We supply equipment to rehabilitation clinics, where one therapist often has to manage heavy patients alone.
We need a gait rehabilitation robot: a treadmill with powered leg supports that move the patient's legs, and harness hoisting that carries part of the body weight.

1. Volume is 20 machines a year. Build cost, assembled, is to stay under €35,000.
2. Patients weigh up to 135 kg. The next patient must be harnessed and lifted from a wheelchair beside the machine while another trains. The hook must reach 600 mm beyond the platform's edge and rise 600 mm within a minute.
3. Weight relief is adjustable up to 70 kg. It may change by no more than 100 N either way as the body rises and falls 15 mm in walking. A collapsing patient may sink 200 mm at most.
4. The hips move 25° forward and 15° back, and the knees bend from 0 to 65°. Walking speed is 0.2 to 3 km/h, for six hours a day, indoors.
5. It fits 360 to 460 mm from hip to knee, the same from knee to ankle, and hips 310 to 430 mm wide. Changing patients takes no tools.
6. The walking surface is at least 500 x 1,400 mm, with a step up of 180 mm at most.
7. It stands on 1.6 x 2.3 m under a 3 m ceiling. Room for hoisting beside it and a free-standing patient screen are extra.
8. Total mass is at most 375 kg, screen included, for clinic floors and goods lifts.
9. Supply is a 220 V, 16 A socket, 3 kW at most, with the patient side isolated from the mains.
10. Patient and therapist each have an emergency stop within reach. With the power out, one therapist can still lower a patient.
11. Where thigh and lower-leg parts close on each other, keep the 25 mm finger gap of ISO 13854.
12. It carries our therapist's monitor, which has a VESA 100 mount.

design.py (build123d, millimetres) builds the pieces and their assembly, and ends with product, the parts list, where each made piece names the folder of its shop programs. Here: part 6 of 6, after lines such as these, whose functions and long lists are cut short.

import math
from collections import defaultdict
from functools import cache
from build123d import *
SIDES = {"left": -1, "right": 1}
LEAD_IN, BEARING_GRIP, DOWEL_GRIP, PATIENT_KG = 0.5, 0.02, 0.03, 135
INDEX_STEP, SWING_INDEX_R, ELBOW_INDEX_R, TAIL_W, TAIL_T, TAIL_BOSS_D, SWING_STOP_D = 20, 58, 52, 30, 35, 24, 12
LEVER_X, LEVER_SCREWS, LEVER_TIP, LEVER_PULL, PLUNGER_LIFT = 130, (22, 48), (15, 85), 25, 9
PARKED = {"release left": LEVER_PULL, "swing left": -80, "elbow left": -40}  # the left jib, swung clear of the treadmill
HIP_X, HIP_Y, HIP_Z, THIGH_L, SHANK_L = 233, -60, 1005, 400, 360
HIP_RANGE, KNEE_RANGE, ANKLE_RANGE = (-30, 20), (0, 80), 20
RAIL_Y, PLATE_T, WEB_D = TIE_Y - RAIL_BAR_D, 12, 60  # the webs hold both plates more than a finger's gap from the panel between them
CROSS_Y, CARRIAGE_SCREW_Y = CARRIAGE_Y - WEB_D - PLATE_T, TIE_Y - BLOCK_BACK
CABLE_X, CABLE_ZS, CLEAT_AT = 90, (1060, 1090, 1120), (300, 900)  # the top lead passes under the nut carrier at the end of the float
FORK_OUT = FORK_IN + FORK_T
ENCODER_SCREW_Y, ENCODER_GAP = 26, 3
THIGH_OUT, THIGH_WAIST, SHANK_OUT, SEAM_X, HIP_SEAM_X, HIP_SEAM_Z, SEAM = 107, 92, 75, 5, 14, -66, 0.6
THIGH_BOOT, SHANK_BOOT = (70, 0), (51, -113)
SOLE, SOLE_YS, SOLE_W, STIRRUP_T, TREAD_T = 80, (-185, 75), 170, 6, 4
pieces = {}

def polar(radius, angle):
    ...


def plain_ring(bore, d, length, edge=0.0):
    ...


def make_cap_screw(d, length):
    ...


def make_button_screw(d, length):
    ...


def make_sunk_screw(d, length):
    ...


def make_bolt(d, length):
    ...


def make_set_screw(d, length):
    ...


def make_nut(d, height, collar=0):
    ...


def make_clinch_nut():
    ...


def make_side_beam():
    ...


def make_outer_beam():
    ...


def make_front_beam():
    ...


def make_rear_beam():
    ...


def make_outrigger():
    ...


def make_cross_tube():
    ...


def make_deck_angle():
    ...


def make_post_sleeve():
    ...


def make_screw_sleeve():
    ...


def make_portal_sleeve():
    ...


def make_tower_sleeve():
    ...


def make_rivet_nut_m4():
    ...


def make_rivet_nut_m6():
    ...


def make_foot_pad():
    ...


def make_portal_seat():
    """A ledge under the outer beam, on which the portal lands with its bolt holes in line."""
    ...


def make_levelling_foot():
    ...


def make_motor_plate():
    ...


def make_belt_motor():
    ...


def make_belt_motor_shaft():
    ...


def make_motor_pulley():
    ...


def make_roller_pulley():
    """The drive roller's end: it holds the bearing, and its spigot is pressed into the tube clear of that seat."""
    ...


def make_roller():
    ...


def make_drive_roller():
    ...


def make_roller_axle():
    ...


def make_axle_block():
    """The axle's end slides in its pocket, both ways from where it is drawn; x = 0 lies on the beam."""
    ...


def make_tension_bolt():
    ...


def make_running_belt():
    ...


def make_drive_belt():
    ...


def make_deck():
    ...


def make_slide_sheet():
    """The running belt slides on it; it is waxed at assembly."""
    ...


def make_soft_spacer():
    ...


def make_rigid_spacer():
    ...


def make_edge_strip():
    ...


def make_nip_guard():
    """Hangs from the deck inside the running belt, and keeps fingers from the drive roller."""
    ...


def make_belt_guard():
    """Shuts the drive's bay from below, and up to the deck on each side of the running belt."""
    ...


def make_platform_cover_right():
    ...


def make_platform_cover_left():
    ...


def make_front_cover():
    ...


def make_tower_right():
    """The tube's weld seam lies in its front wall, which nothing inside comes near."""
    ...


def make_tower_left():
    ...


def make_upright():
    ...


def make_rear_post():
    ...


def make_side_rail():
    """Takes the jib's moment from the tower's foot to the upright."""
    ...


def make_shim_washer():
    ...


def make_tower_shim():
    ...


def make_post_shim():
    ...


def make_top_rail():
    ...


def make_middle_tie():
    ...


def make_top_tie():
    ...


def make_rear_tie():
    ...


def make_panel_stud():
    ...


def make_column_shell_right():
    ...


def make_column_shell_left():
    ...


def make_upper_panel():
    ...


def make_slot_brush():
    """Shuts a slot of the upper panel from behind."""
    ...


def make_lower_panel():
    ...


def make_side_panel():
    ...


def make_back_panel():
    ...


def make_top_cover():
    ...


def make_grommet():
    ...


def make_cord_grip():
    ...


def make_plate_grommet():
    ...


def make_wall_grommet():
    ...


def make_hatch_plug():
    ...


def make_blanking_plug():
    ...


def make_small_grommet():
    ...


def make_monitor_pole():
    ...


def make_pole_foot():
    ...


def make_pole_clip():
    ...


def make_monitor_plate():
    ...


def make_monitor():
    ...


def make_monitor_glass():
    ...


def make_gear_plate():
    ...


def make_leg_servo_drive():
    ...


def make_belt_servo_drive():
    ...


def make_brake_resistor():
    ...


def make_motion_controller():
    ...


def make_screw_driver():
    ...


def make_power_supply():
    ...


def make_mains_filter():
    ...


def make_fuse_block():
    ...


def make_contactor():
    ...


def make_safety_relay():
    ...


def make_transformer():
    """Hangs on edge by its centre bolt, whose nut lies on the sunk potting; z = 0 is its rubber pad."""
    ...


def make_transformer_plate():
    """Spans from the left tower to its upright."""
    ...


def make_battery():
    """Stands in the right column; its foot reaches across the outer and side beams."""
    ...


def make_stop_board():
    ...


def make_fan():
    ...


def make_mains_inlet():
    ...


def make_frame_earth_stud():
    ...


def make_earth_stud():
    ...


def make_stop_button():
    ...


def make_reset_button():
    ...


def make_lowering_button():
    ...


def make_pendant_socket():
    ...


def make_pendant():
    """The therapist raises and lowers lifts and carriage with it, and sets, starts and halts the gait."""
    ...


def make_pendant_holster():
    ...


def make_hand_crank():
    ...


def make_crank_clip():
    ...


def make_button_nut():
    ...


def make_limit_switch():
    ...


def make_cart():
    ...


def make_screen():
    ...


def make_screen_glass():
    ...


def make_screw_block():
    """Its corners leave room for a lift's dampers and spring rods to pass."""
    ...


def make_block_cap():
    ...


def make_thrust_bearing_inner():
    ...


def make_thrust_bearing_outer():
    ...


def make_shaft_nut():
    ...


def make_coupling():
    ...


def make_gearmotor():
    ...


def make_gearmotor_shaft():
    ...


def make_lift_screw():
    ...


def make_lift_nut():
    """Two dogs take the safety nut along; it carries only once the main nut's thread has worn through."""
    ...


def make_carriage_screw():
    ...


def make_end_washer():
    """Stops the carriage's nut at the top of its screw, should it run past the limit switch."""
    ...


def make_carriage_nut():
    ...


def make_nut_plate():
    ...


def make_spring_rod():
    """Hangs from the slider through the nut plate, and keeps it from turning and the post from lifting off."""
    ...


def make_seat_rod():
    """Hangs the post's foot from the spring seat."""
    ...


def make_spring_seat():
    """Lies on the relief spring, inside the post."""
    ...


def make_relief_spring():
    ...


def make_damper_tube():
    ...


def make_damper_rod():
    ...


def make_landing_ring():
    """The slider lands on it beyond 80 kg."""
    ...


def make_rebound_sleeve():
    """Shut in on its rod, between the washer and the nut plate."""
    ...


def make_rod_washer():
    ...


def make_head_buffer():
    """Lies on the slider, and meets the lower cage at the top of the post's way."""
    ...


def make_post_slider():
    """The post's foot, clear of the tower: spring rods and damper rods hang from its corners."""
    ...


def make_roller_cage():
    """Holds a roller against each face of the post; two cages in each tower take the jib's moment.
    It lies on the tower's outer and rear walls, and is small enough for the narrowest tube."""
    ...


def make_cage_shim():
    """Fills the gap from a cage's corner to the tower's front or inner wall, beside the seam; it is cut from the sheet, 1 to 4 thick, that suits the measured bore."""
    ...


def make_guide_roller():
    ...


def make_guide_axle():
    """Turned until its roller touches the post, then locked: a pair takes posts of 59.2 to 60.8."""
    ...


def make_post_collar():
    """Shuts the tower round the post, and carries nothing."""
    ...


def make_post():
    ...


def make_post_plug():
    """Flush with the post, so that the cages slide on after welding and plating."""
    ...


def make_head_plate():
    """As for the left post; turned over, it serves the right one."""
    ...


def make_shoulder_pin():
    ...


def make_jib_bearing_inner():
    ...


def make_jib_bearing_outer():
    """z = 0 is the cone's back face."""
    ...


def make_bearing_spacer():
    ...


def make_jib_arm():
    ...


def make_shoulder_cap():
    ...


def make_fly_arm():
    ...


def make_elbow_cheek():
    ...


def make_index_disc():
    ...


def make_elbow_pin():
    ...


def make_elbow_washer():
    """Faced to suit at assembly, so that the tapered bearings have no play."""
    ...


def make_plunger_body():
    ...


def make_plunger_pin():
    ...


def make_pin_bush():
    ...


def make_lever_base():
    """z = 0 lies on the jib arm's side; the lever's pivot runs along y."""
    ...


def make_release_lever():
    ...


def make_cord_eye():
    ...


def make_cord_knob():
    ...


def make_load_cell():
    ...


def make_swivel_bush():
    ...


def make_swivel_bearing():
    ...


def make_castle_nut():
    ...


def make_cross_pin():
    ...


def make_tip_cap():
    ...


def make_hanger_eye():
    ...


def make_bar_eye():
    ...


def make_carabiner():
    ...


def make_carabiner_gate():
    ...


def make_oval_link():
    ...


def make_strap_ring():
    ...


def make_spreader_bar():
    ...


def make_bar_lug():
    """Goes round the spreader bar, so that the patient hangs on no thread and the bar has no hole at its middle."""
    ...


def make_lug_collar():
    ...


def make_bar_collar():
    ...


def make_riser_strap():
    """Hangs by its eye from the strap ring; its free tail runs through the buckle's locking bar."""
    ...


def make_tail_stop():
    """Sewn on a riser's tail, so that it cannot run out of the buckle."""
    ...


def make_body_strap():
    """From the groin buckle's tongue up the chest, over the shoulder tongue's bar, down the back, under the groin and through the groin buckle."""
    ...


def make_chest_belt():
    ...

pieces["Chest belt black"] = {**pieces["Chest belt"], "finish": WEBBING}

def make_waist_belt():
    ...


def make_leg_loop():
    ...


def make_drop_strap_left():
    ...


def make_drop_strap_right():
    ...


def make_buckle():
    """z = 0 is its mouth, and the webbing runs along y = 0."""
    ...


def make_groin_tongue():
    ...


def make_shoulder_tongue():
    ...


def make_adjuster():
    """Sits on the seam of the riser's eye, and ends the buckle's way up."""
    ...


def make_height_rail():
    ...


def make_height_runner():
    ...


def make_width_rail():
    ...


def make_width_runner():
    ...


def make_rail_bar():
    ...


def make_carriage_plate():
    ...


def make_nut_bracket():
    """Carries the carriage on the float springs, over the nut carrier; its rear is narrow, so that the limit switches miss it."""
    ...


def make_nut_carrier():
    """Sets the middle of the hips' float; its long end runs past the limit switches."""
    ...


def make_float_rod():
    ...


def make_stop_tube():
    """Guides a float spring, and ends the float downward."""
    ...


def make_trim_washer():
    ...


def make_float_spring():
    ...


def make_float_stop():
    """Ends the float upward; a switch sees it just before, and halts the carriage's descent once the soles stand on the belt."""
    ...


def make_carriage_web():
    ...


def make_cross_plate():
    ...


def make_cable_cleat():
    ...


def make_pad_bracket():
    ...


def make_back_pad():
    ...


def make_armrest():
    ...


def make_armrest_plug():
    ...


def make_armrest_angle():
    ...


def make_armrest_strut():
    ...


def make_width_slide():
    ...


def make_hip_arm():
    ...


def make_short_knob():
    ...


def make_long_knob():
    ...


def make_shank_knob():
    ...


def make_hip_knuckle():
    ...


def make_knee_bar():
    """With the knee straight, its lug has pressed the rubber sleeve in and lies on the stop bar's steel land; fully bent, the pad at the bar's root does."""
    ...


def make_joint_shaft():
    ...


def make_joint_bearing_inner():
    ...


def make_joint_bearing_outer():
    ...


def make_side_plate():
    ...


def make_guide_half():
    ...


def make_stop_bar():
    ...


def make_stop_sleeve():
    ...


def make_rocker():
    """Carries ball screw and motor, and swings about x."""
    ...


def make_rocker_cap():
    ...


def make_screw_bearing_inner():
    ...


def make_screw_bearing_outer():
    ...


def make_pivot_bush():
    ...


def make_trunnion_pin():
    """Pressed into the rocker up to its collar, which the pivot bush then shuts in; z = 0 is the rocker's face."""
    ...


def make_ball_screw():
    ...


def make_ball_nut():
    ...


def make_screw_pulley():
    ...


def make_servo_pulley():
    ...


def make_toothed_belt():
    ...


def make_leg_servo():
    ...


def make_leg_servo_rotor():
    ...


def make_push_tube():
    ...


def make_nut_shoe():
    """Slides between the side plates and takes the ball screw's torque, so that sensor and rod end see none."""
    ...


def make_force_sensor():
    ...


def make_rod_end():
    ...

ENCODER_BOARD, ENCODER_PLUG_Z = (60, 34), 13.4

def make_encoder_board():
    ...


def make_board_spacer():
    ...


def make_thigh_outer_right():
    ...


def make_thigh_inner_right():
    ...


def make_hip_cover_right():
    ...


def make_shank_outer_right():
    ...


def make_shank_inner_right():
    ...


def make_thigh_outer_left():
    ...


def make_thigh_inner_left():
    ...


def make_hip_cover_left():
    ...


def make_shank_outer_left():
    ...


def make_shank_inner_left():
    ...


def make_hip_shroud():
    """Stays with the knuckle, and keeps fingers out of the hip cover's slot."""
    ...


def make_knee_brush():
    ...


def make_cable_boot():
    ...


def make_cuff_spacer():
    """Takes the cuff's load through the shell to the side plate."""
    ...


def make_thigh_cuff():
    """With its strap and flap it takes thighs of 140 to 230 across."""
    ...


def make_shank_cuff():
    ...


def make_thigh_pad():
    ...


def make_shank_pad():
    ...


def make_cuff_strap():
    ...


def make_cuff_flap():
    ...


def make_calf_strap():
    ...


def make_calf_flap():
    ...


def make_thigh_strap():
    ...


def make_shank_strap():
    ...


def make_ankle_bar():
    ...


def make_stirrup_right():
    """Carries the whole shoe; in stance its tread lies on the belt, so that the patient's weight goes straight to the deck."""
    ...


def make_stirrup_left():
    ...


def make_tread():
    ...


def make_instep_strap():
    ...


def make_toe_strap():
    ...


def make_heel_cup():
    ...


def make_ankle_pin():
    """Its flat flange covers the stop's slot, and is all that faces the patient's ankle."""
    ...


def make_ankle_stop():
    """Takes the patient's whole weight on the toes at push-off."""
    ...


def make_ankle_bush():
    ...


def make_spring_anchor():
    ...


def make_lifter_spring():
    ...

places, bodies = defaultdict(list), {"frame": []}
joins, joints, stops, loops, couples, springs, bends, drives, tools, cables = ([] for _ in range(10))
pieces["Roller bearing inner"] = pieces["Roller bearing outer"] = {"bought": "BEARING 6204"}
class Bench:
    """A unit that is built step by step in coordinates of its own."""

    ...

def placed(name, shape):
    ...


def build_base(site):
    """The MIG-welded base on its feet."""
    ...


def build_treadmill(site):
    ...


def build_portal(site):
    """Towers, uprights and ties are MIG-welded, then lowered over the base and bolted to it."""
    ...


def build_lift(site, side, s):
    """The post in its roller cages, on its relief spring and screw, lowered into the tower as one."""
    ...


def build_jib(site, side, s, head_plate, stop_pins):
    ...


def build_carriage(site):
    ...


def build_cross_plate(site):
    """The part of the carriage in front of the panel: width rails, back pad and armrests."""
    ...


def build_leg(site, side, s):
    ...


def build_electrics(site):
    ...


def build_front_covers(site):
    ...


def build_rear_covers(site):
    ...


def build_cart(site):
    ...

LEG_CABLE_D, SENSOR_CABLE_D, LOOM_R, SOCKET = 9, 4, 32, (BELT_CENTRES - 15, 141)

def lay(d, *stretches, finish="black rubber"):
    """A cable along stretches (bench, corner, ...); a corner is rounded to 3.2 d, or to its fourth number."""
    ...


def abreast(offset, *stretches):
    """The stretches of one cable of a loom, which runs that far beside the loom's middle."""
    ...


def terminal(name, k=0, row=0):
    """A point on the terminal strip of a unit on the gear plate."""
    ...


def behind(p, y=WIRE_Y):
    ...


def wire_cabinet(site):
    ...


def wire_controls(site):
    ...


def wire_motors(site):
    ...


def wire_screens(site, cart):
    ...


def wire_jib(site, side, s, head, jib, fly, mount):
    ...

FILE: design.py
def wire_leg(site, s, *modules):
    """Each joint has a motor cable to its drive and, beside it, a screened sensor cable to the controller; both end in terminals."""
    carriage, x = site.on("carriage"), s * CABLE_X
    for k, (link, rocker, rod) in enumerate(modules):
        z, cleat_z = CABLE_ZS[k], CLEAT_AT[1] + 13 - 26 * k
        rear, front, low, socket = RAIL_Y + 7 + 16 * k, CROSS_Y - 42 - 16 * k, 830 - 18 * k, (link.at.inverse() * rocker.at * Pos(0, *SOCKET)).position
        if k:
            by, bz = SHANK_BOOT
            loop, inside = [(s * 350, CROSS_Y - 12, cleat_z), (s * 360, CROSS_Y - 12, 800), (s * 410, 220, 560, 200), (s * 380, 240, 400, 45)], [(s * (SHANK_OUT + 65), by + 60, bz), (s * (SHANK_OUT + 65), by, bz), (s * (SHANK_OUT - 10), by, bz)]
            to_motor = []
        else:
            bx, by = THIGH_BOOT
            loop, inside = [(s * 348, CROSS_Y - 12, cleat_z), (s * 362, 140, 820), (s * 415, 60, 680, 150), (s * 400, 20, 545, 45)], [(s * (bx + 25), by, -460, 40), (s * bx, by, -360), (s * bx, by, -275), (s * bx, socket.Y, -230), (s * bx, socket.Y, -170)]
            to_motor = [(link, (s * bx, socket.Y, socket.Z))]
        loom = [(site, (s * (150 + 14 * k), 500, 1200), (s * (150 + 14 * k), 500, 920), (x, 450 + 18 * k, low), (x, rear, low)),
                (carriage, (x, rear, z), (x, front, z), (x, front, cleat_z), (s * (CLEAT_AT[0] - 35), CROSS_Y - 12, cleat_z), *loop), (link, *inside)]
        a = terminal("Leg servo drive", (1 - k, 2 + k)[s > 0], -60)
        lay(LEG_CABLE_D, (site, a, behind(a, 607), (a[0], 607, 1270)), *abreast(-SENSOR_CABLE_D / 2, *loom), *to_motor, (rocker, (s * 15, *SOCKET)))
        a, face = terminal("Motion controller", row=10 * s + 10 * k - 5), s * (FORK_OUT + ENCODER_GAP + 3.5)
        lay(SENSOR_CABLE_D, (site, a, behind(a, 500), (s * 100, 500, 1290)), *abreast(LEG_CABLE_D / 2 + 0.1, *loom),
            (link, (face, socket.Y, socket.Z), (face, 14, -70), (face, 14, -42), (face, 0, -26), (face, 0, -ENCODER_PLUG_Z)), finish="grey plastic")
        lay(3, (rod, (s * 12.5, 0, -41), (face, 0, -41)), (link, (face, -36, 27), (face, 0, 27), (face, 0, ENCODER_PLUG_Z)), finish="grey plastic")


def wire_up(site, jibs, legs, cart):
    wire_cabinet(site)
    wire_controls(site)
    wire_motors(site)
    wire_screens(site, cart)
    for side, s in SIDES.items():
        wire_jib(site, side, s, *jibs[side])
        wire_leg(site, s, *legs[side])


# ---------------------------------------------------------------- show

GAIT = [(-20, 4), (-15, 16), (-2, 10), (10, 6), (14, 18), (-4, 55), (-20, 50), (-23, 12)]  # hip and knee through one stride, from heel strike on
WALK_CARRIAGE, WALK_RELIEF, BELT_STEP = -15, -20, 233


def leg_pose(hip, knee):
    """The ankle's angle that keeps the sole as flat as it can, and how much less far down the leg then reaches than when straight."""
    ankle = max(-ANKLE_RANGE, min(ANKLE_RANGE, -hip - knee))
    tilt, sole = hip + knee + ankle, SOLE + STIRRUP_T + TREAD_T
    reach = polar(THIGH_L, hip)[0] + polar(SHANK_L, hip + knee)[0] + max(polar(sole, tilt)[0] - polar(y, tilt)[1] for y in SOLE_YS)
    return ankle, THIGH_L + SHANK_L + sole - reach


def walk(strides):
    """The hips ride on the stance leg, and the harness follows them."""
    for k in range(2, strides * len(GAIT) + 3):
        move, drops = {"belt": BELT_STEP * (k - 2)}, []
        for side, s in SIDES.items():
            hip, knee = GAIT[(k + 2 + 2 * s) % len(GAIT)]
            ankle, drop = leg_pose(hip, knee)
            move.update({f"hip {side}": hip, f"knee {side}": knee, f"ankle {side}": ankle})
            drops.append(drop)
        bob = round(3 - min(drops)) - WALK_CARRIAGE
        yield {"move": {**move, "float": bob, "relief left": WALK_RELIEF + bob}, "seconds": 0.22, "steady": True}


if __name__ == "__main__":
    site = Bench("robot", "frame")
    build_base(site)
    build_treadmill(site)
    build_portal(site)
    build_carriage(site)
    build_electrics(site)
    heads = {side: build_lift(site, side, s) for side, s in SIDES.items()}
    build_front_covers(site)
    build_rear_covers(site)
    build_cross_plate(site)
    legs = {side: build_leg(site, side, s) for side, s in SIDES.items()}
    jibs = {side: build_jib(site, side, s, *heads[side]) for side, s in SIDES.items()}
    cart = build_cart(site)
    wire_up(site, jibs, legs, cart)

    assembly = Compound(children=[
        *placed("Front beam", make_front_beam()),  # Front beam
        *placed("Side beam", make_side_beam()),  # Side beam
        *placed("Rear beam", make_rear_beam()),  # Rear beam
        *placed("Cross tube", make_cross_tube()),  # Cross tube
        *placed("Motor plate", make_motor_plate()),  # Motor plate
        *placed("Deck angle", make_deck_angle()),  # Deck angle
        *placed("Outrigger", make_outrigger()),  # Outrigger
        *placed("Outer beam", make_outer_beam()),  # Outer beam
        *placed("Screw sleeve", make_screw_sleeve()),  # Screw sleeve
        *placed("Portal sleeve", make_portal_sleeve()),  # Portal sleeve
        *placed("Foot pad", make_foot_pad()),  # Foot pad
        *placed("Portal seat", make_portal_seat()),  # Portal seat
        *placed("Rivet nut M4", make_rivet_nut_m4()),  # Rivet nut M4
        *placed("Rivet nut M6", make_rivet_nut_m6()),  # Rivet nut M6
        *placed("Frame earth stud", make_frame_earth_stud()),  # Frame earth stud
        *placed("Belt guard", make_belt_guard()),  # Belt guard
        *placed("Cord grip", make_cord_grip()),  # Cord grip
        *placed("Levelling foot", make_levelling_foot()),  # Levelling foot
        *placed("Belt motor", make_belt_motor()),  # Belt motor
        *placed("Belt motor shaft", make_belt_motor_shaft()),  # Belt motor shaft
        *placed("Motor pulley", make_motor_pulley()),  # Motor pulley
        *placed("Roller", make_roller()),  # Roller
        *placed("Drive roller", make_drive_roller()),  # Drive roller
        *placed("Roller bearing inner", plain_ring(20, 28.6, 14)),  # Roller bearing inner
        *placed("Roller bearing outer", plain_ring(28.7, 47, 14, 0.3)),  # Roller bearing outer
        *placed("Roller axle", make_roller_axle()),  # Roller axle
        *placed("Axle block", make_axle_block()),  # Axle block
        *placed("Tension bolt", make_tension_bolt()),  # Tension bolt
        *placed("Roller pulley", make_roller_pulley()),  # Roller pulley
        *placed("Drive belt", make_drive_belt()),  # Drive belt
        *placed("Rigid spacer", make_rigid_spacer()),  # Rigid spacer
        *placed("Soft spacer", make_soft_spacer()),  # Soft spacer
        *placed("Deck", make_deck()),  # Deck
        *placed("Slide sheet", make_slide_sheet()),  # Slide sheet
        *placed("Nip guard", make_nip_guard()),  # Nip guard
        *placed("Running belt", make_running_belt()),  # Running belt
        *placed("Edge strip", make_edge_strip()),  # Edge strip
        *placed("Middle tie", make_middle_tie()),  # Middle tie
        *placed("Upright", make_upright()),  # Upright
        *placed("Top tie", make_top_tie()),  # Top tie
        *placed("Top rail", make_top_rail()),  # Top rail
        *placed("Rear tie", make_rear_tie()),  # Rear tie
        *placed("Rear post", make_rear_post()),  # Rear post
        *placed("Tower left", make_tower_left()),  # Tower left
        *placed("Side rail", make_side_rail()),  # Side rail
        *placed("Transformer plate", make_transformer_plate()),  # Transformer plate
        *placed("Tower sleeve", make_tower_sleeve()),  # Tower sleeve
        *placed("Post sleeve", make_post_sleeve()),  # Post sleeve
        *placed("Tower right", make_tower_right()),  # Tower right
        *placed("Panel stud", make_panel_stud()),  # Panel stud
        *placed("Tower shim", make_tower_shim()),  # Tower shim
        *placed("Post shim", make_post_shim()),  # Post shim
        *placed("Rail bar", make_rail_bar()),  # Rail bar
        *placed("Height rail", make_height_rail()),  # Height rail
        *placed("Height runner", make_height_runner()),  # Height runner
        *placed("Limit switch", make_limit_switch()),  # Limit switch
        *placed("Carriage nut", make_carriage_nut()),  # Carriage nut
        *placed("Carriage screw", make_carriage_screw()),  # Carriage screw
        *placed("Nut carrier", make_nut_carrier()),  # Nut carrier
        *placed("Float rod", make_float_rod()),  # Float rod
        *placed("Stop tube", make_stop_tube()),  # Stop tube
        *placed("Trim washer", make_trim_washer()),  # Trim washer
        *placed("Float spring", make_float_spring()),  # Float spring
        *placed("Nut bracket", make_nut_bracket()),  # Nut bracket
        *placed("Float stop", make_float_stop()),  # Float stop
        *placed("End washer", make_end_washer()),  # End washer
        *placed("Block cap", make_block_cap()),  # Block cap
        *placed("Thrust bearing outer", make_thrust_bearing_outer()),  # Thrust bearing outer
        *placed("Thrust bearing inner", make_thrust_bearing_inner()),  # Thrust bearing inner
        *placed("Shaft nut", make_shaft_nut()),  # Shaft nut
        *placed("Coupling", make_coupling()),  # Coupling
        *placed("Screw block", make_screw_block()),  # Screw block
        *placed("Gearmotor", make_gearmotor()),  # Gearmotor
        *placed("Gearmotor shaft", make_gearmotor_shaft()),  # Gearmotor shaft
        *placed("Carriage plate", make_carriage_plate()),  # Carriage plate
        *placed("Plate grommet", make_plate_grommet()),  # Plate grommet
        *placed("Transformer", make_transformer()),  # Transformer
        *placed("Battery", make_battery()),  # Battery
        *placed("Gear plate", make_gear_plate()),  # Gear plate
        *placed("Stop board", make_stop_board()),  # Stop board
        *placed("Leg servo drive", make_leg_servo_drive()),  # Leg servo drive
        *placed("Belt servo drive", make_belt_servo_drive()),  # Belt servo drive
        *placed("Brake resistor", make_brake_resistor()),  # Brake resistor
        *placed("Motion controller", make_motion_controller()),  # Motion controller
        *placed("Screw driver", make_screw_driver()),  # Screw driver
        *placed("Power supply", make_power_supply()),  # Power supply
        *placed("Mains filter", make_mains_filter()),  # Mains filter
        *placed("Fuse block", make_fuse_block()),  # Fuse block
        *placed("Contactor", make_contactor()),  # Contactor
        *placed("Safety relay", make_safety_relay()),  # Safety relay
        *placed("Earth stud", make_earth_stud()),  # Earth stud
        *placed("Post", make_post()),  # Post
        *placed("Head plate", make_head_plate()),  # Head plate
        *placed("Roller cage", make_roller_cage()),  # Roller cage
        *placed("Guide roller", make_guide_roller()),  # Guide roller
        *placed("Guide axle", make_guide_axle()),  # Guide axle
        *placed("Cage shim", make_cage_shim()),  # Cage shim
        *placed("Post collar", make_post_collar()),  # Post collar
        *placed("Post plug", make_post_plug()),  # Post plug
        *placed("Nut plate", make_nut_plate()),  # Nut plate
        *placed("Spring rod", make_spring_rod()),  # Spring rod
        *placed("Head buffer", make_head_buffer()),  # Head buffer
        *placed("Landing ring", make_landing_ring()),  # Landing ring
        *placed("Rebound sleeve", make_rebound_sleeve()),  # Rebound sleeve
        *placed("Rod washer", make_rod_washer()),  # Rod washer
        *placed("Damper tube", make_damper_tube()),  # Damper tube
        *placed("Damper rod", make_damper_rod()),  # Damper rod
        *placed("Post slider", make_post_slider()),  # Post slider
        *placed("Seat rod", make_seat_rod()),  # Seat rod
        *placed("Relief spring", make_relief_spring()),  # Relief spring
        *placed("Spring seat", make_spring_seat()),  # Spring seat
        *placed("Lift nut", make_lift_nut()),  # Lift nut
        *placed("Lift screw", make_lift_screw()),  # Lift screw
        *placed("Hatch plug", make_hatch_plug()),  # Hatch plug
        *placed("Wall grommet", make_wall_grommet()),  # Wall grommet
        *placed("Front cover", make_front_cover()),  # Front cover
        *placed("Platform cover left", make_platform_cover_left()),  # Platform cover left
        *placed("Column shell left", make_column_shell_left()),  # Column shell left
        *placed("Platform cover right", make_platform_cover_right()),  # Platform cover right
        *placed("Column shell right", make_column_shell_right()),  # Column shell right
        *placed("Lower panel", make_lower_panel()),  # Lower panel
        *placed("Upper panel", make_upper_panel()),  # Upper panel
        *placed("Slot brush", make_slot_brush()),  # Slot brush
        *placed("Side panel", make_side_panel()),  # Side panel
        *placed("Stop button", make_stop_button()),  # Stop button
        *placed("Button nut", make_button_nut()),  # Button nut
        *placed("Reset button", make_reset_button()),  # Reset button
        *placed("Lowering button", make_lowering_button()),  # Lowering button
        *placed("Crank clip", make_crank_clip()),  # Crank clip
        *placed("Hand crank", make_hand_crank()),  # Hand crank
        *placed("Pendant socket", make_pendant_socket()),  # Pendant socket
        *placed("Pendant holster", make_pendant_holster()),  # Pendant holster
        *placed("Pendant", make_pendant()),  # Pendant
        *placed("Back panel", make_back_panel()),  # Back panel
        *placed("Fan", make_fan()),  # Fan
        *placed("Mains inlet", make_mains_inlet()),  # Mains inlet
        *placed("Top cover", make_top_cover()),  # Top cover
        *placed("Grommet", make_grommet()),  # Grommet
        *placed("Pole foot", make_pole_foot()),  # Pole foot
        *placed("Monitor pole", make_monitor_pole()),  # Monitor pole
        *placed("Pole clip", make_pole_clip()),  # Pole clip
        *placed("Monitor plate", make_monitor_plate()),  # Monitor plate
        *placed("Monitor", make_monitor()),  # Monitor
        *placed("Monitor glass", make_monitor_glass()),  # Monitor glass
        *placed("Cross plate", make_cross_plate()),  # Cross plate
        *placed("Width rail", make_width_rail()),  # Width rail
        *placed("Width runner", make_width_runner()),  # Width runner
        *placed("Cable cleat", make_cable_cleat()),  # Cable cleat
        *placed("Carriage web", make_carriage_web()),  # Carriage web
        *placed("Pad bracket", make_pad_bracket()),  # Pad bracket
        *placed("Back pad", make_back_pad()),  # Back pad
        *placed("Armrest angle", make_armrest_angle()),  # Armrest angle
        *placed("Armrest strut", make_armrest_strut()),  # Armrest strut
        *placed("Armrest", make_armrest()),  # Armrest
        *placed("Armrest plug", make_armrest_plug()),  # Armrest plug
        *placed("Blanking plug", make_blanking_plug()),  # Blanking plug
        *placed("Hip knuckle", make_hip_knuckle()),  # Hip knuckle
        *placed("Hip shroud", make_hip_shroud()),  # Hip shroud
        *placed("Joint shaft", make_joint_shaft()),  # Joint shaft
        *placed("Rocker", make_rocker()),  # Rocker
        *placed("Trunnion pin", make_trunnion_pin()),  # Trunnion pin
        *placed("Screw bearing outer", make_screw_bearing_outer()),  # Screw bearing outer
        *placed("Screw bearing inner", make_screw_bearing_inner()),  # Screw bearing inner
        *placed("Rocker cap", make_rocker_cap()),  # Rocker cap
        *placed("Ball nut", make_ball_nut()),  # Ball nut
        *placed("Ball screw", make_ball_screw()),  # Ball screw
        *placed("Push tube", make_push_tube()),  # Push tube
        *placed("Nut shoe", make_nut_shoe()),  # Nut shoe
        *placed("Force sensor", make_force_sensor()),  # Force sensor
        *placed("Rod end", make_rod_end()),  # Rod end
        *placed("Screw pulley", make_screw_pulley()),  # Screw pulley
        *placed("Leg servo", make_leg_servo()),  # Leg servo
        *placed("Leg servo rotor", make_leg_servo_rotor()),  # Leg servo rotor
        *placed("Servo pulley", make_servo_pulley()),  # Servo pulley
        *placed("Toothed belt", make_toothed_belt()),  # Toothed belt
        *placed("Side plate", make_side_plate()),  # Side plate
        *placed("Joint bearing outer", make_joint_bearing_outer()),  # Joint bearing outer
        *placed("Joint bearing inner", make_joint_bearing_inner()),  # Joint bearing inner
        *placed("Pivot bush", make_pivot_bush()),  # Pivot bush
        *placed("Stop bar", make_stop_bar()),  # Stop bar
        *placed("Stop sleeve", make_stop_sleeve()),  # Stop sleeve
        *placed("Guide half", make_guide_half()),  # Guide half
        *placed("Board spacer", make_board_spacer()),  # Board spacer
        *placed("Encoder board", make_encoder_board()),  # Encoder board
        *placed("Thigh outer left", make_thigh_outer_left()),  # Thigh outer left
        *placed("Thigh inner left", make_thigh_inner_left()),  # Thigh inner left
        *placed("Hip cover left", make_hip_cover_left()),  # Hip cover left
        *placed("Cable boot", make_cable_boot()),  # Cable boot

        *placed("Knee bar", make_knee_bar()),  # Knee bar
        *placed("Shank outer left", make_shank_outer_left()),  # Shank outer left
        *placed("Shank inner left", make_shank_inner_left()),  # Shank inner left
        *placed("Knee brush", make_knee_brush()),  # Knee brush
        *placed("Ankle bar", make_ankle_bar()),  # Ankle bar
        *placed("Ankle bush", make_ankle_bush()),  # Ankle bush
        *placed("Ankle stop", make_ankle_stop()),  # Ankle stop
        *placed("Shank knob", make_shank_knob()),  # Shank knob
        *placed("Shank cuff", make_shank_cuff()),  # Shank cuff
        *placed("Shank pad", make_shank_pad()),  # Shank pad
        *placed("Calf flap", make_calf_flap()),  # Calf flap
        *placed("Calf strap", make_calf_strap()),  # Calf strap
        *placed("Cuff spacer", make_cuff_spacer()),  # Cuff spacer
        *placed("Shank strap", make_shank_strap()),  # Shank strap
        *placed("Long knob", make_long_knob()),  # Long knob
        *placed("Thigh cuff", make_thigh_cuff()),  # Thigh cuff
        *placed("Thigh pad", make_thigh_pad()),  # Thigh pad
        *placed("Cuff flap", make_cuff_flap()),  # Cuff flap
        *placed("Cuff strap", make_cuff_strap()),  # Cuff strap
        *placed("Thigh strap", make_thigh_strap()),  # Thigh strap
        *placed("Hip arm", make_hip_arm()),  # Hip arm
        *placed("Width slide", make_width_slide()),  # Width slide
        *placed("Short knob", make_short_knob()),  # Short knob
        *placed("Stirrup left", make_stirrup_left()),  # Stirrup left
        *placed("Ankle pin", make_ankle_pin()),  # Ankle pin
        *placed("Heel cup", make_heel_cup()),  # Heel cup
        *placed("Tread", make_tread()),  # Tread
        *placed("Instep strap", make_instep_strap()),  # Instep strap
        *placed("Toe strap", make_toe_strap()),  # Toe strap
        *placed("Spring anchor", make_spring_anchor()),  # Spring anchor
        *placed("Lifter spring", make_lifter_spring()),  # Lifter spring
        *placed("Thigh outer right", make_thigh_outer_right()),  # Thigh outer right
        *placed("Thigh inner right", make_thigh_inner_right()),  # Thigh inner right
        *placed("Hip cover right", make_hip_cover_right()),  # Hip cover right
        *placed("Shank outer right", make_shank_outer_right()),  # Shank outer right
        *placed("Shank inner right", make_shank_inner_right()),  # Shank inner right
        *placed("Stirrup right", make_stirrup_right()),  # Stirrup right
        *placed("Shoulder pin", make_shoulder_pin()),  # Shoulder pin
        *placed("Jib arm", make_jib_arm()),  # Jib arm
        *placed("Jib bearing outer", make_jib_bearing_outer()),  # Jib bearing outer
        *placed("Jib bearing inner", make_jib_bearing_inner()),  # Jib bearing inner
        *placed("Bearing spacer", make_bearing_spacer()),  # Bearing spacer
        *placed("Pin bush", make_pin_bush()),  # Pin bush
        *placed("Index disc", make_index_disc()),  # Index disc
        *placed("Elbow pin", make_elbow_pin()),  # Elbow pin
        *placed("Fly arm", make_fly_arm()),  # Fly arm
        *placed("Swivel bush", make_swivel_bush()),  # Swivel bush
        *placed("Load cell", make_load_cell()),  # Load cell
        *placed("Hanger eye", make_hanger_eye()),  # Hanger eye
        *placed("Oval link", make_oval_link()),  # Oval link
        *placed("Carabiner", make_carabiner()),  # Carabiner
        *placed("Carabiner gate", make_carabiner_gate()),  # Carabiner gate
        *placed("Spreader bar", make_spreader_bar()),  # Spreader bar
        *placed("Bar lug", make_bar_lug()),  # Bar lug
        *placed("Lug collar", make_lug_collar()),  # Lug collar
        *placed("Bar collar", make_bar_collar()),  # Bar collar
        *placed("Strap ring", make_strap_ring()),  # Strap ring
        *placed("Bar eye", make_bar_eye()),  # Bar eye
        *placed("Swivel bearing", make_swivel_bearing()),  # Swivel bearing
        *placed("Castle nut", make_castle_nut()),  # Castle nut
        *placed("Cross pin", make_cross_pin()),  # Cross pin
        *placed("Tip cap", make_tip_cap()),  # Tip cap
        *placed("Small grommet", make_small_grommet()),  # Small grommet
        *placed("Elbow washer", make_elbow_washer()),  # Elbow washer
        *placed("Elbow cheek", make_elbow_cheek()),  # Elbow cheek
        *placed("Plunger body", make_plunger_body()),  # Plunger body
        *placed("Plunger pin", make_plunger_pin()),  # Plunger pin
        *placed("Lever base", make_lever_base()),  # Lever base
        *placed("Release lever", make_release_lever()),  # Release lever
        *placed("Cord eye", make_cord_eye()),  # Cord eye
        *placed("Cord knob", make_cord_knob()),  # Cord knob
        *placed("Shim washer", make_shim_washer()),  # Shim washer
        *placed("Shoulder cap", make_shoulder_cap()),  # Shoulder cap
        *placed("Riser strap", make_riser_strap()),  # Riser strap
        *placed("Adjuster", make_adjuster()),  # Adjuster
        *placed("Buckle", make_buckle()),  # Buckle
        *placed("Shoulder tongue", make_shoulder_tongue()),  # Shoulder tongue
        *placed("Tail stop", make_tail_stop()),  # Tail stop
        *placed("Body strap", make_body_strap()),  # Body strap
        *placed("Groin tongue", make_groin_tongue()),  # Groin tongue
        *placed("Chest belt", make_chest_belt()),  # Chest belt
        *placed("Drop strap left", make_drop_strap_left()),  # Drop strap left
        *placed("Leg loop", make_leg_loop()),  # Leg loop
        *placed("Chest belt black", make_chest_belt()),  # Chest belt black
        *placed("Waist belt", make_waist_belt()),  # Waist belt
        *placed("Drop strap right", make_drop_strap_right()),  # Drop strap right
        *placed("Cart", make_cart()),  # Cart
        *placed("Screen", make_screen()),  # Screen
        *placed("Screen glass", make_screen_glass()),  # Screen glass
        *placed("Bolt M10x130", make_bolt(10, 130)),  # Bolt M10x130
        *placed("Bolt M12x100", make_bolt(12, 100)),  # Bolt M12x100
        *placed("Bolt M12x160", make_bolt(12, 160)),  # Bolt M12x160
        *placed("Button screw M3x8", make_button_screw(3, 8)),  # Button screw M3x8
        *placed("Button screw M3x12", make_button_screw(3, 12)),  # Button screw M3x12
        *placed("Button screw M4x5", make_button_screw(4, 5)),  # Button screw M4x5
        *placed("Button screw M4x8", make_button_screw(4, 8)),  # Button screw M4x8
        *placed("Button screw M4x10", make_button_screw(4, 10)),  # Button screw M4x10
        *placed("Button screw M4x12", make_button_screw(4, 12)),  # Button screw M4x12
        *placed("Button screw M4x20", make_button_screw(4, 20)),  # Button screw M4x20
        *placed("Button screw M5x10", make_button_screw(5, 10)),  # Button screw M5x10
        *placed("Button screw M6x12", make_button_screw(6, 12)),  # Button screw M6x12
        *placed("Button screw M6x16", make_button_screw(6, 16)),  # Button screw M6x16
        *placed("Button screw M8x20", make_button_screw(8, 20)),  # Button screw M8x20
        *placed("Button screw M8x30", make_button_screw(8, 30)),  # Button screw M8x30
        *placed("Button screw M10x16", make_button_screw(10, 16)),  # Button screw M10x16
        *placed("Cap screw M4x12", make_cap_screw(4, 12)),  # Cap screw M4x12
        *placed("Cap screw M4x16", make_cap_screw(4, 16)),  # Cap screw M4x16
        *placed("Cap screw M4x20", make_cap_screw(4, 20)),  # Cap screw M4x20
        *placed("Cap screw M5x12", make_cap_screw(5, 12)),  # Cap screw M5x12
        *placed("Cap screw M5x16", make_cap_screw(5, 16)),  # Cap screw M5x16
        *placed("Cap screw M5x18", make_cap_screw(5, 18)),  # Cap screw M5x18
        *placed("Cap screw M5x20", make_cap_screw(5, 20)),  # Cap screw M5x20
        *placed("Cap screw M5x22", make_cap_screw(5, 22)),  # Cap screw M5x22
        *placed("Cap screw M5x30", make_cap_screw(5, 30)),  # Cap screw M5x30
        *placed("Cap screw M5x35", make_cap_screw(5, 35)),  # Cap screw M5x35
        *placed("Cap screw M6x16", make_cap_screw(6, 16)),  # Cap screw M6x16
        *placed("Cap screw M6x25", make_cap_screw(6, 25)),  # Cap screw M6x25
        *placed("Cap screw M6x55", make_cap_screw(6, 55)),  # Cap screw M6x55
        *placed("Cap screw M6x90", make_cap_screw(6, 90)),  # Cap screw M6x90
        *placed("Cap screw M8x12", make_cap_screw(8, 12)),  # Cap screw M8x12
        *placed("Cap screw M8x16", make_cap_screw(8, 16)),  # Cap screw M8x16
        *placed("Cap screw M8x18", make_cap_screw(8, 18)),  # Cap screw M8x18
        *placed("Cap screw M8x35", make_cap_screw(8, 35)),  # Cap screw M8x35
        *placed("Cap screw M8x50", make_cap_screw(8, 50)),  # Cap screw M8x50
        *placed("Cap screw M8x55", make_cap_screw(8, 55)),  # Cap screw M8x55
        *placed("Cap screw M8x90", make_cap_screw(8, 90)),  # Cap screw M8x90
        *placed("Cap screw M10x80", make_cap_screw(10, 80)),  # Cap screw M10x80
        *placed("Clinch nut M4", make_clinch_nut()),  # Clinch nut M4
        *placed("Dowel 6x20", plain_ring(0, 6, 20, 0.6)),  # Dowel 6x20
        *placed("Dowel 8x24", plain_ring(0, 8, 24, 0.8)),  # Dowel 8x24
        *placed("Dowel 10x26", plain_ring(0, 10, 26, 1)),  # Dowel 10x26
        *placed("Dowel 12x26", plain_ring(0, 12, 26, 1.2)),  # Dowel 12x26
        *placed("Hex nut M4", make_nut(4, 3.2)),  # Hex nut M4
        *placed("Lock nut M6", make_nut(6, 5.2, 1.8)),  # Lock nut M6
        *placed("Lock nut M10", make_nut(10, 8.4, 3)),  # Lock nut M10
        *placed("Lock nut M12", make_nut(12, 10.8, 3.6)),  # Lock nut M12
        *placed("Magnet 6x2.5", plain_ring(0, 6, 2.5, 0.2)),  # Magnet 6x2.5
        *placed("Set screw M4x6", make_set_screw(4, 6)),  # Set screw M4x6
        *placed("Set screw M4x10", make_set_screw(4, 10)),  # Set screw M4x10
        *placed("Set screw M6x8", make_set_screw(6, 8)),  # Set screw M6x8
        *placed("Standoff M3x10", plain_ring(3, 4.2, 10)),  # Standoff M3x10
        *placed("Sunk screw M4x20", make_sunk_screw(4, 20)),  # Sunk screw M4x20
        *placed("Sunk screw M4x30", make_sunk_screw(4, 30)),  # Sunk screw M4x30
        *placed("Sunk screw M5x20", make_sunk_screw(5, 20)),  # Sunk screw M5x20
        *placed("Sunk screw M6x12", make_sunk_screw(6, 12)),  # Sunk screw M6x12
        *placed("Sunk screw M6x45", make_sunk_screw(6, 45)),  # Sunk screw M6x45
        *placed("Sunk screw M10x30", make_sunk_screw(10, 30)),  # Sunk screw M10x30
        *placed("Thin nut M8", make_nut(8, 4)),  # Thin nut M8
        *placed("Thin nut M8x1", make_nut(8, 4)),  # Thin nut M8x1
        *placed("Thin nut M10x1", make_nut(10, 5)),  # Thin nut M10x1
        *placed("Thin nut M16", make_nut(16, 8)),  # Thin nut M16
        *placed("Washer M4", plain_ring(4.3, 9, 0.8)),  # Washer M4
        *placed("Washer M6", plain_ring(6.4, 12, 1.6)),  # Washer M6
        *placed("Washer M8", plain_ring(8.4, 16, 1.6)),  # Washer M8
        *placed("Washer M10", plain_ring(10.5, 20, 2)),  # Washer M10
    ])

    product = {
        "name": "Gait rehabilitation training robot",
        "yearly": 20,

        "pieces": pieces,
        "bodies": bodies,
        "joins": joins,
        "joints": joints,
        "stops": stops,
        "loops": loops,
        "couples": couples,
        "springs": springs,
        "bends": bends,
        # Dowelled pieces are screwed up square on the bench, and their dowel holes are reamed through both.
        "tolerances": {"together": [["Cross plate", "Carriage web"], ["Carriage plate", "Carriage web"], ["Elbow cheek", "Jib arm"], ["Index disc", "Jib arm"]]},
        "drives": drives,
        "tools": tools,
        # Rails
        #   220 V 16 A: inlet with breaker > filter > 3 kVA isolating transformer; earth goes to studs on gear plate, back panel, portal and base.
        #   220 V 13 A, switched: transformer > two poles of two contactors in series > four leg servo drives and the belt servo drive.
        #   310 V DC: the buses of the five servo drives are joined by 6 mm two-core cables, so that what a braking joint returns goes to the other drives or to the braking resistor.
        #   24 V 40 A: power supply, backed by the battery > fuse block > controller with monitor and pendant (5 A), logic of the five servo drives (5 A), stop board with safety relay and fan (2 A).
        #   24 V 35 A, switched: fuse block > the third poles of both contactors > three screw drivers (15 A each).
        # Loads
        #   Hip and knee servos (2.8 A, 9 A peak) with brake and motor encoder: a leg servo drive each, by a 9 mm hybrid cable.
        #   Force sensors: 3 mm lead to the bridge amplifier on the joint's encoder board; each board has 12 V and RS-485 from the controller, by a screened 4 mm cable.
        #   Belt servo (5.5 A, 17 A peak) and its encoder: belt servo drive, 11 mm hybrid cable; braking resistor on the same drive.
        #   Lift and carriage motors (11 A) with brakes and Hall encoders: a screw driver each, 8 mm cable; two limit switches each and the carriage's float switch, 4 mm.
        #   Lowering buttons: the jog-down input of their lift's driver, 4 mm. They work on the battery too, and always through the contactors, the current limit and the lower limit switch.
        #   Load cells: the controller's inputs, 4 mm. Pendant: controller, 5 mm. Monitor: controller, 8 mm. Screen on the cart: signal from the controller and 220 V from the transformer, 9 mm each.
        #   Four stop buttons: two channels in series through the stop board to the safety relay, which drops both contactors, watches their mirror contacts and waits for the reset button. Fan: stop board, two leads.
        #   EtherCAT runs from the controller through the three screw drivers and then the five servo drives, 5 mm.
        "cables": cables,
        "order": site.steps,
        "show": [
            {"move": {"release left": LEVER_PULL}, "seconds": 0.2},
            {"move": {"elbow left": -INDEX_STEP, "swivel left": INDEX_STEP, "harness left": 100, "carriage": WALK_CARRIAGE, "float": -WALK_CARRIAGE}, "seconds": 1},
            {"move": {"release left": 0}, "seconds": 0.2},
            *walk(2),
            {"move": {**{f"{joint} {side}": 0 for joint in ("hip", "knee", "ankle", "relief") for side in SIDES}, "carriage": 0}, "seconds": 1},
            {"move": {"float": 0, "lift right": 490, "release left": LEVER_PULL, "release right": LEVER_PULL}, "seconds": 1},
            {"move": PARKED, "seconds": 1},
            {"move": {"swing right": -60, "elbow right": -60, "lift left": -300}, "seconds": 1.2},
            {"move": {"release left": 0, "release right": 0}, "seconds": 0.3},
        ],
        "carries": [{"on": [copy], "newtons": round(9.81 * PATIENT_KG)} for copy in ("Hanger eye-1", "Hanger eye-2", "Deck-1")],
        "spec": {"grams": 375000, "volts": 220, "watts": 3000, "mates": [["Monitor plate-1", "VESA 100"]]},
    }
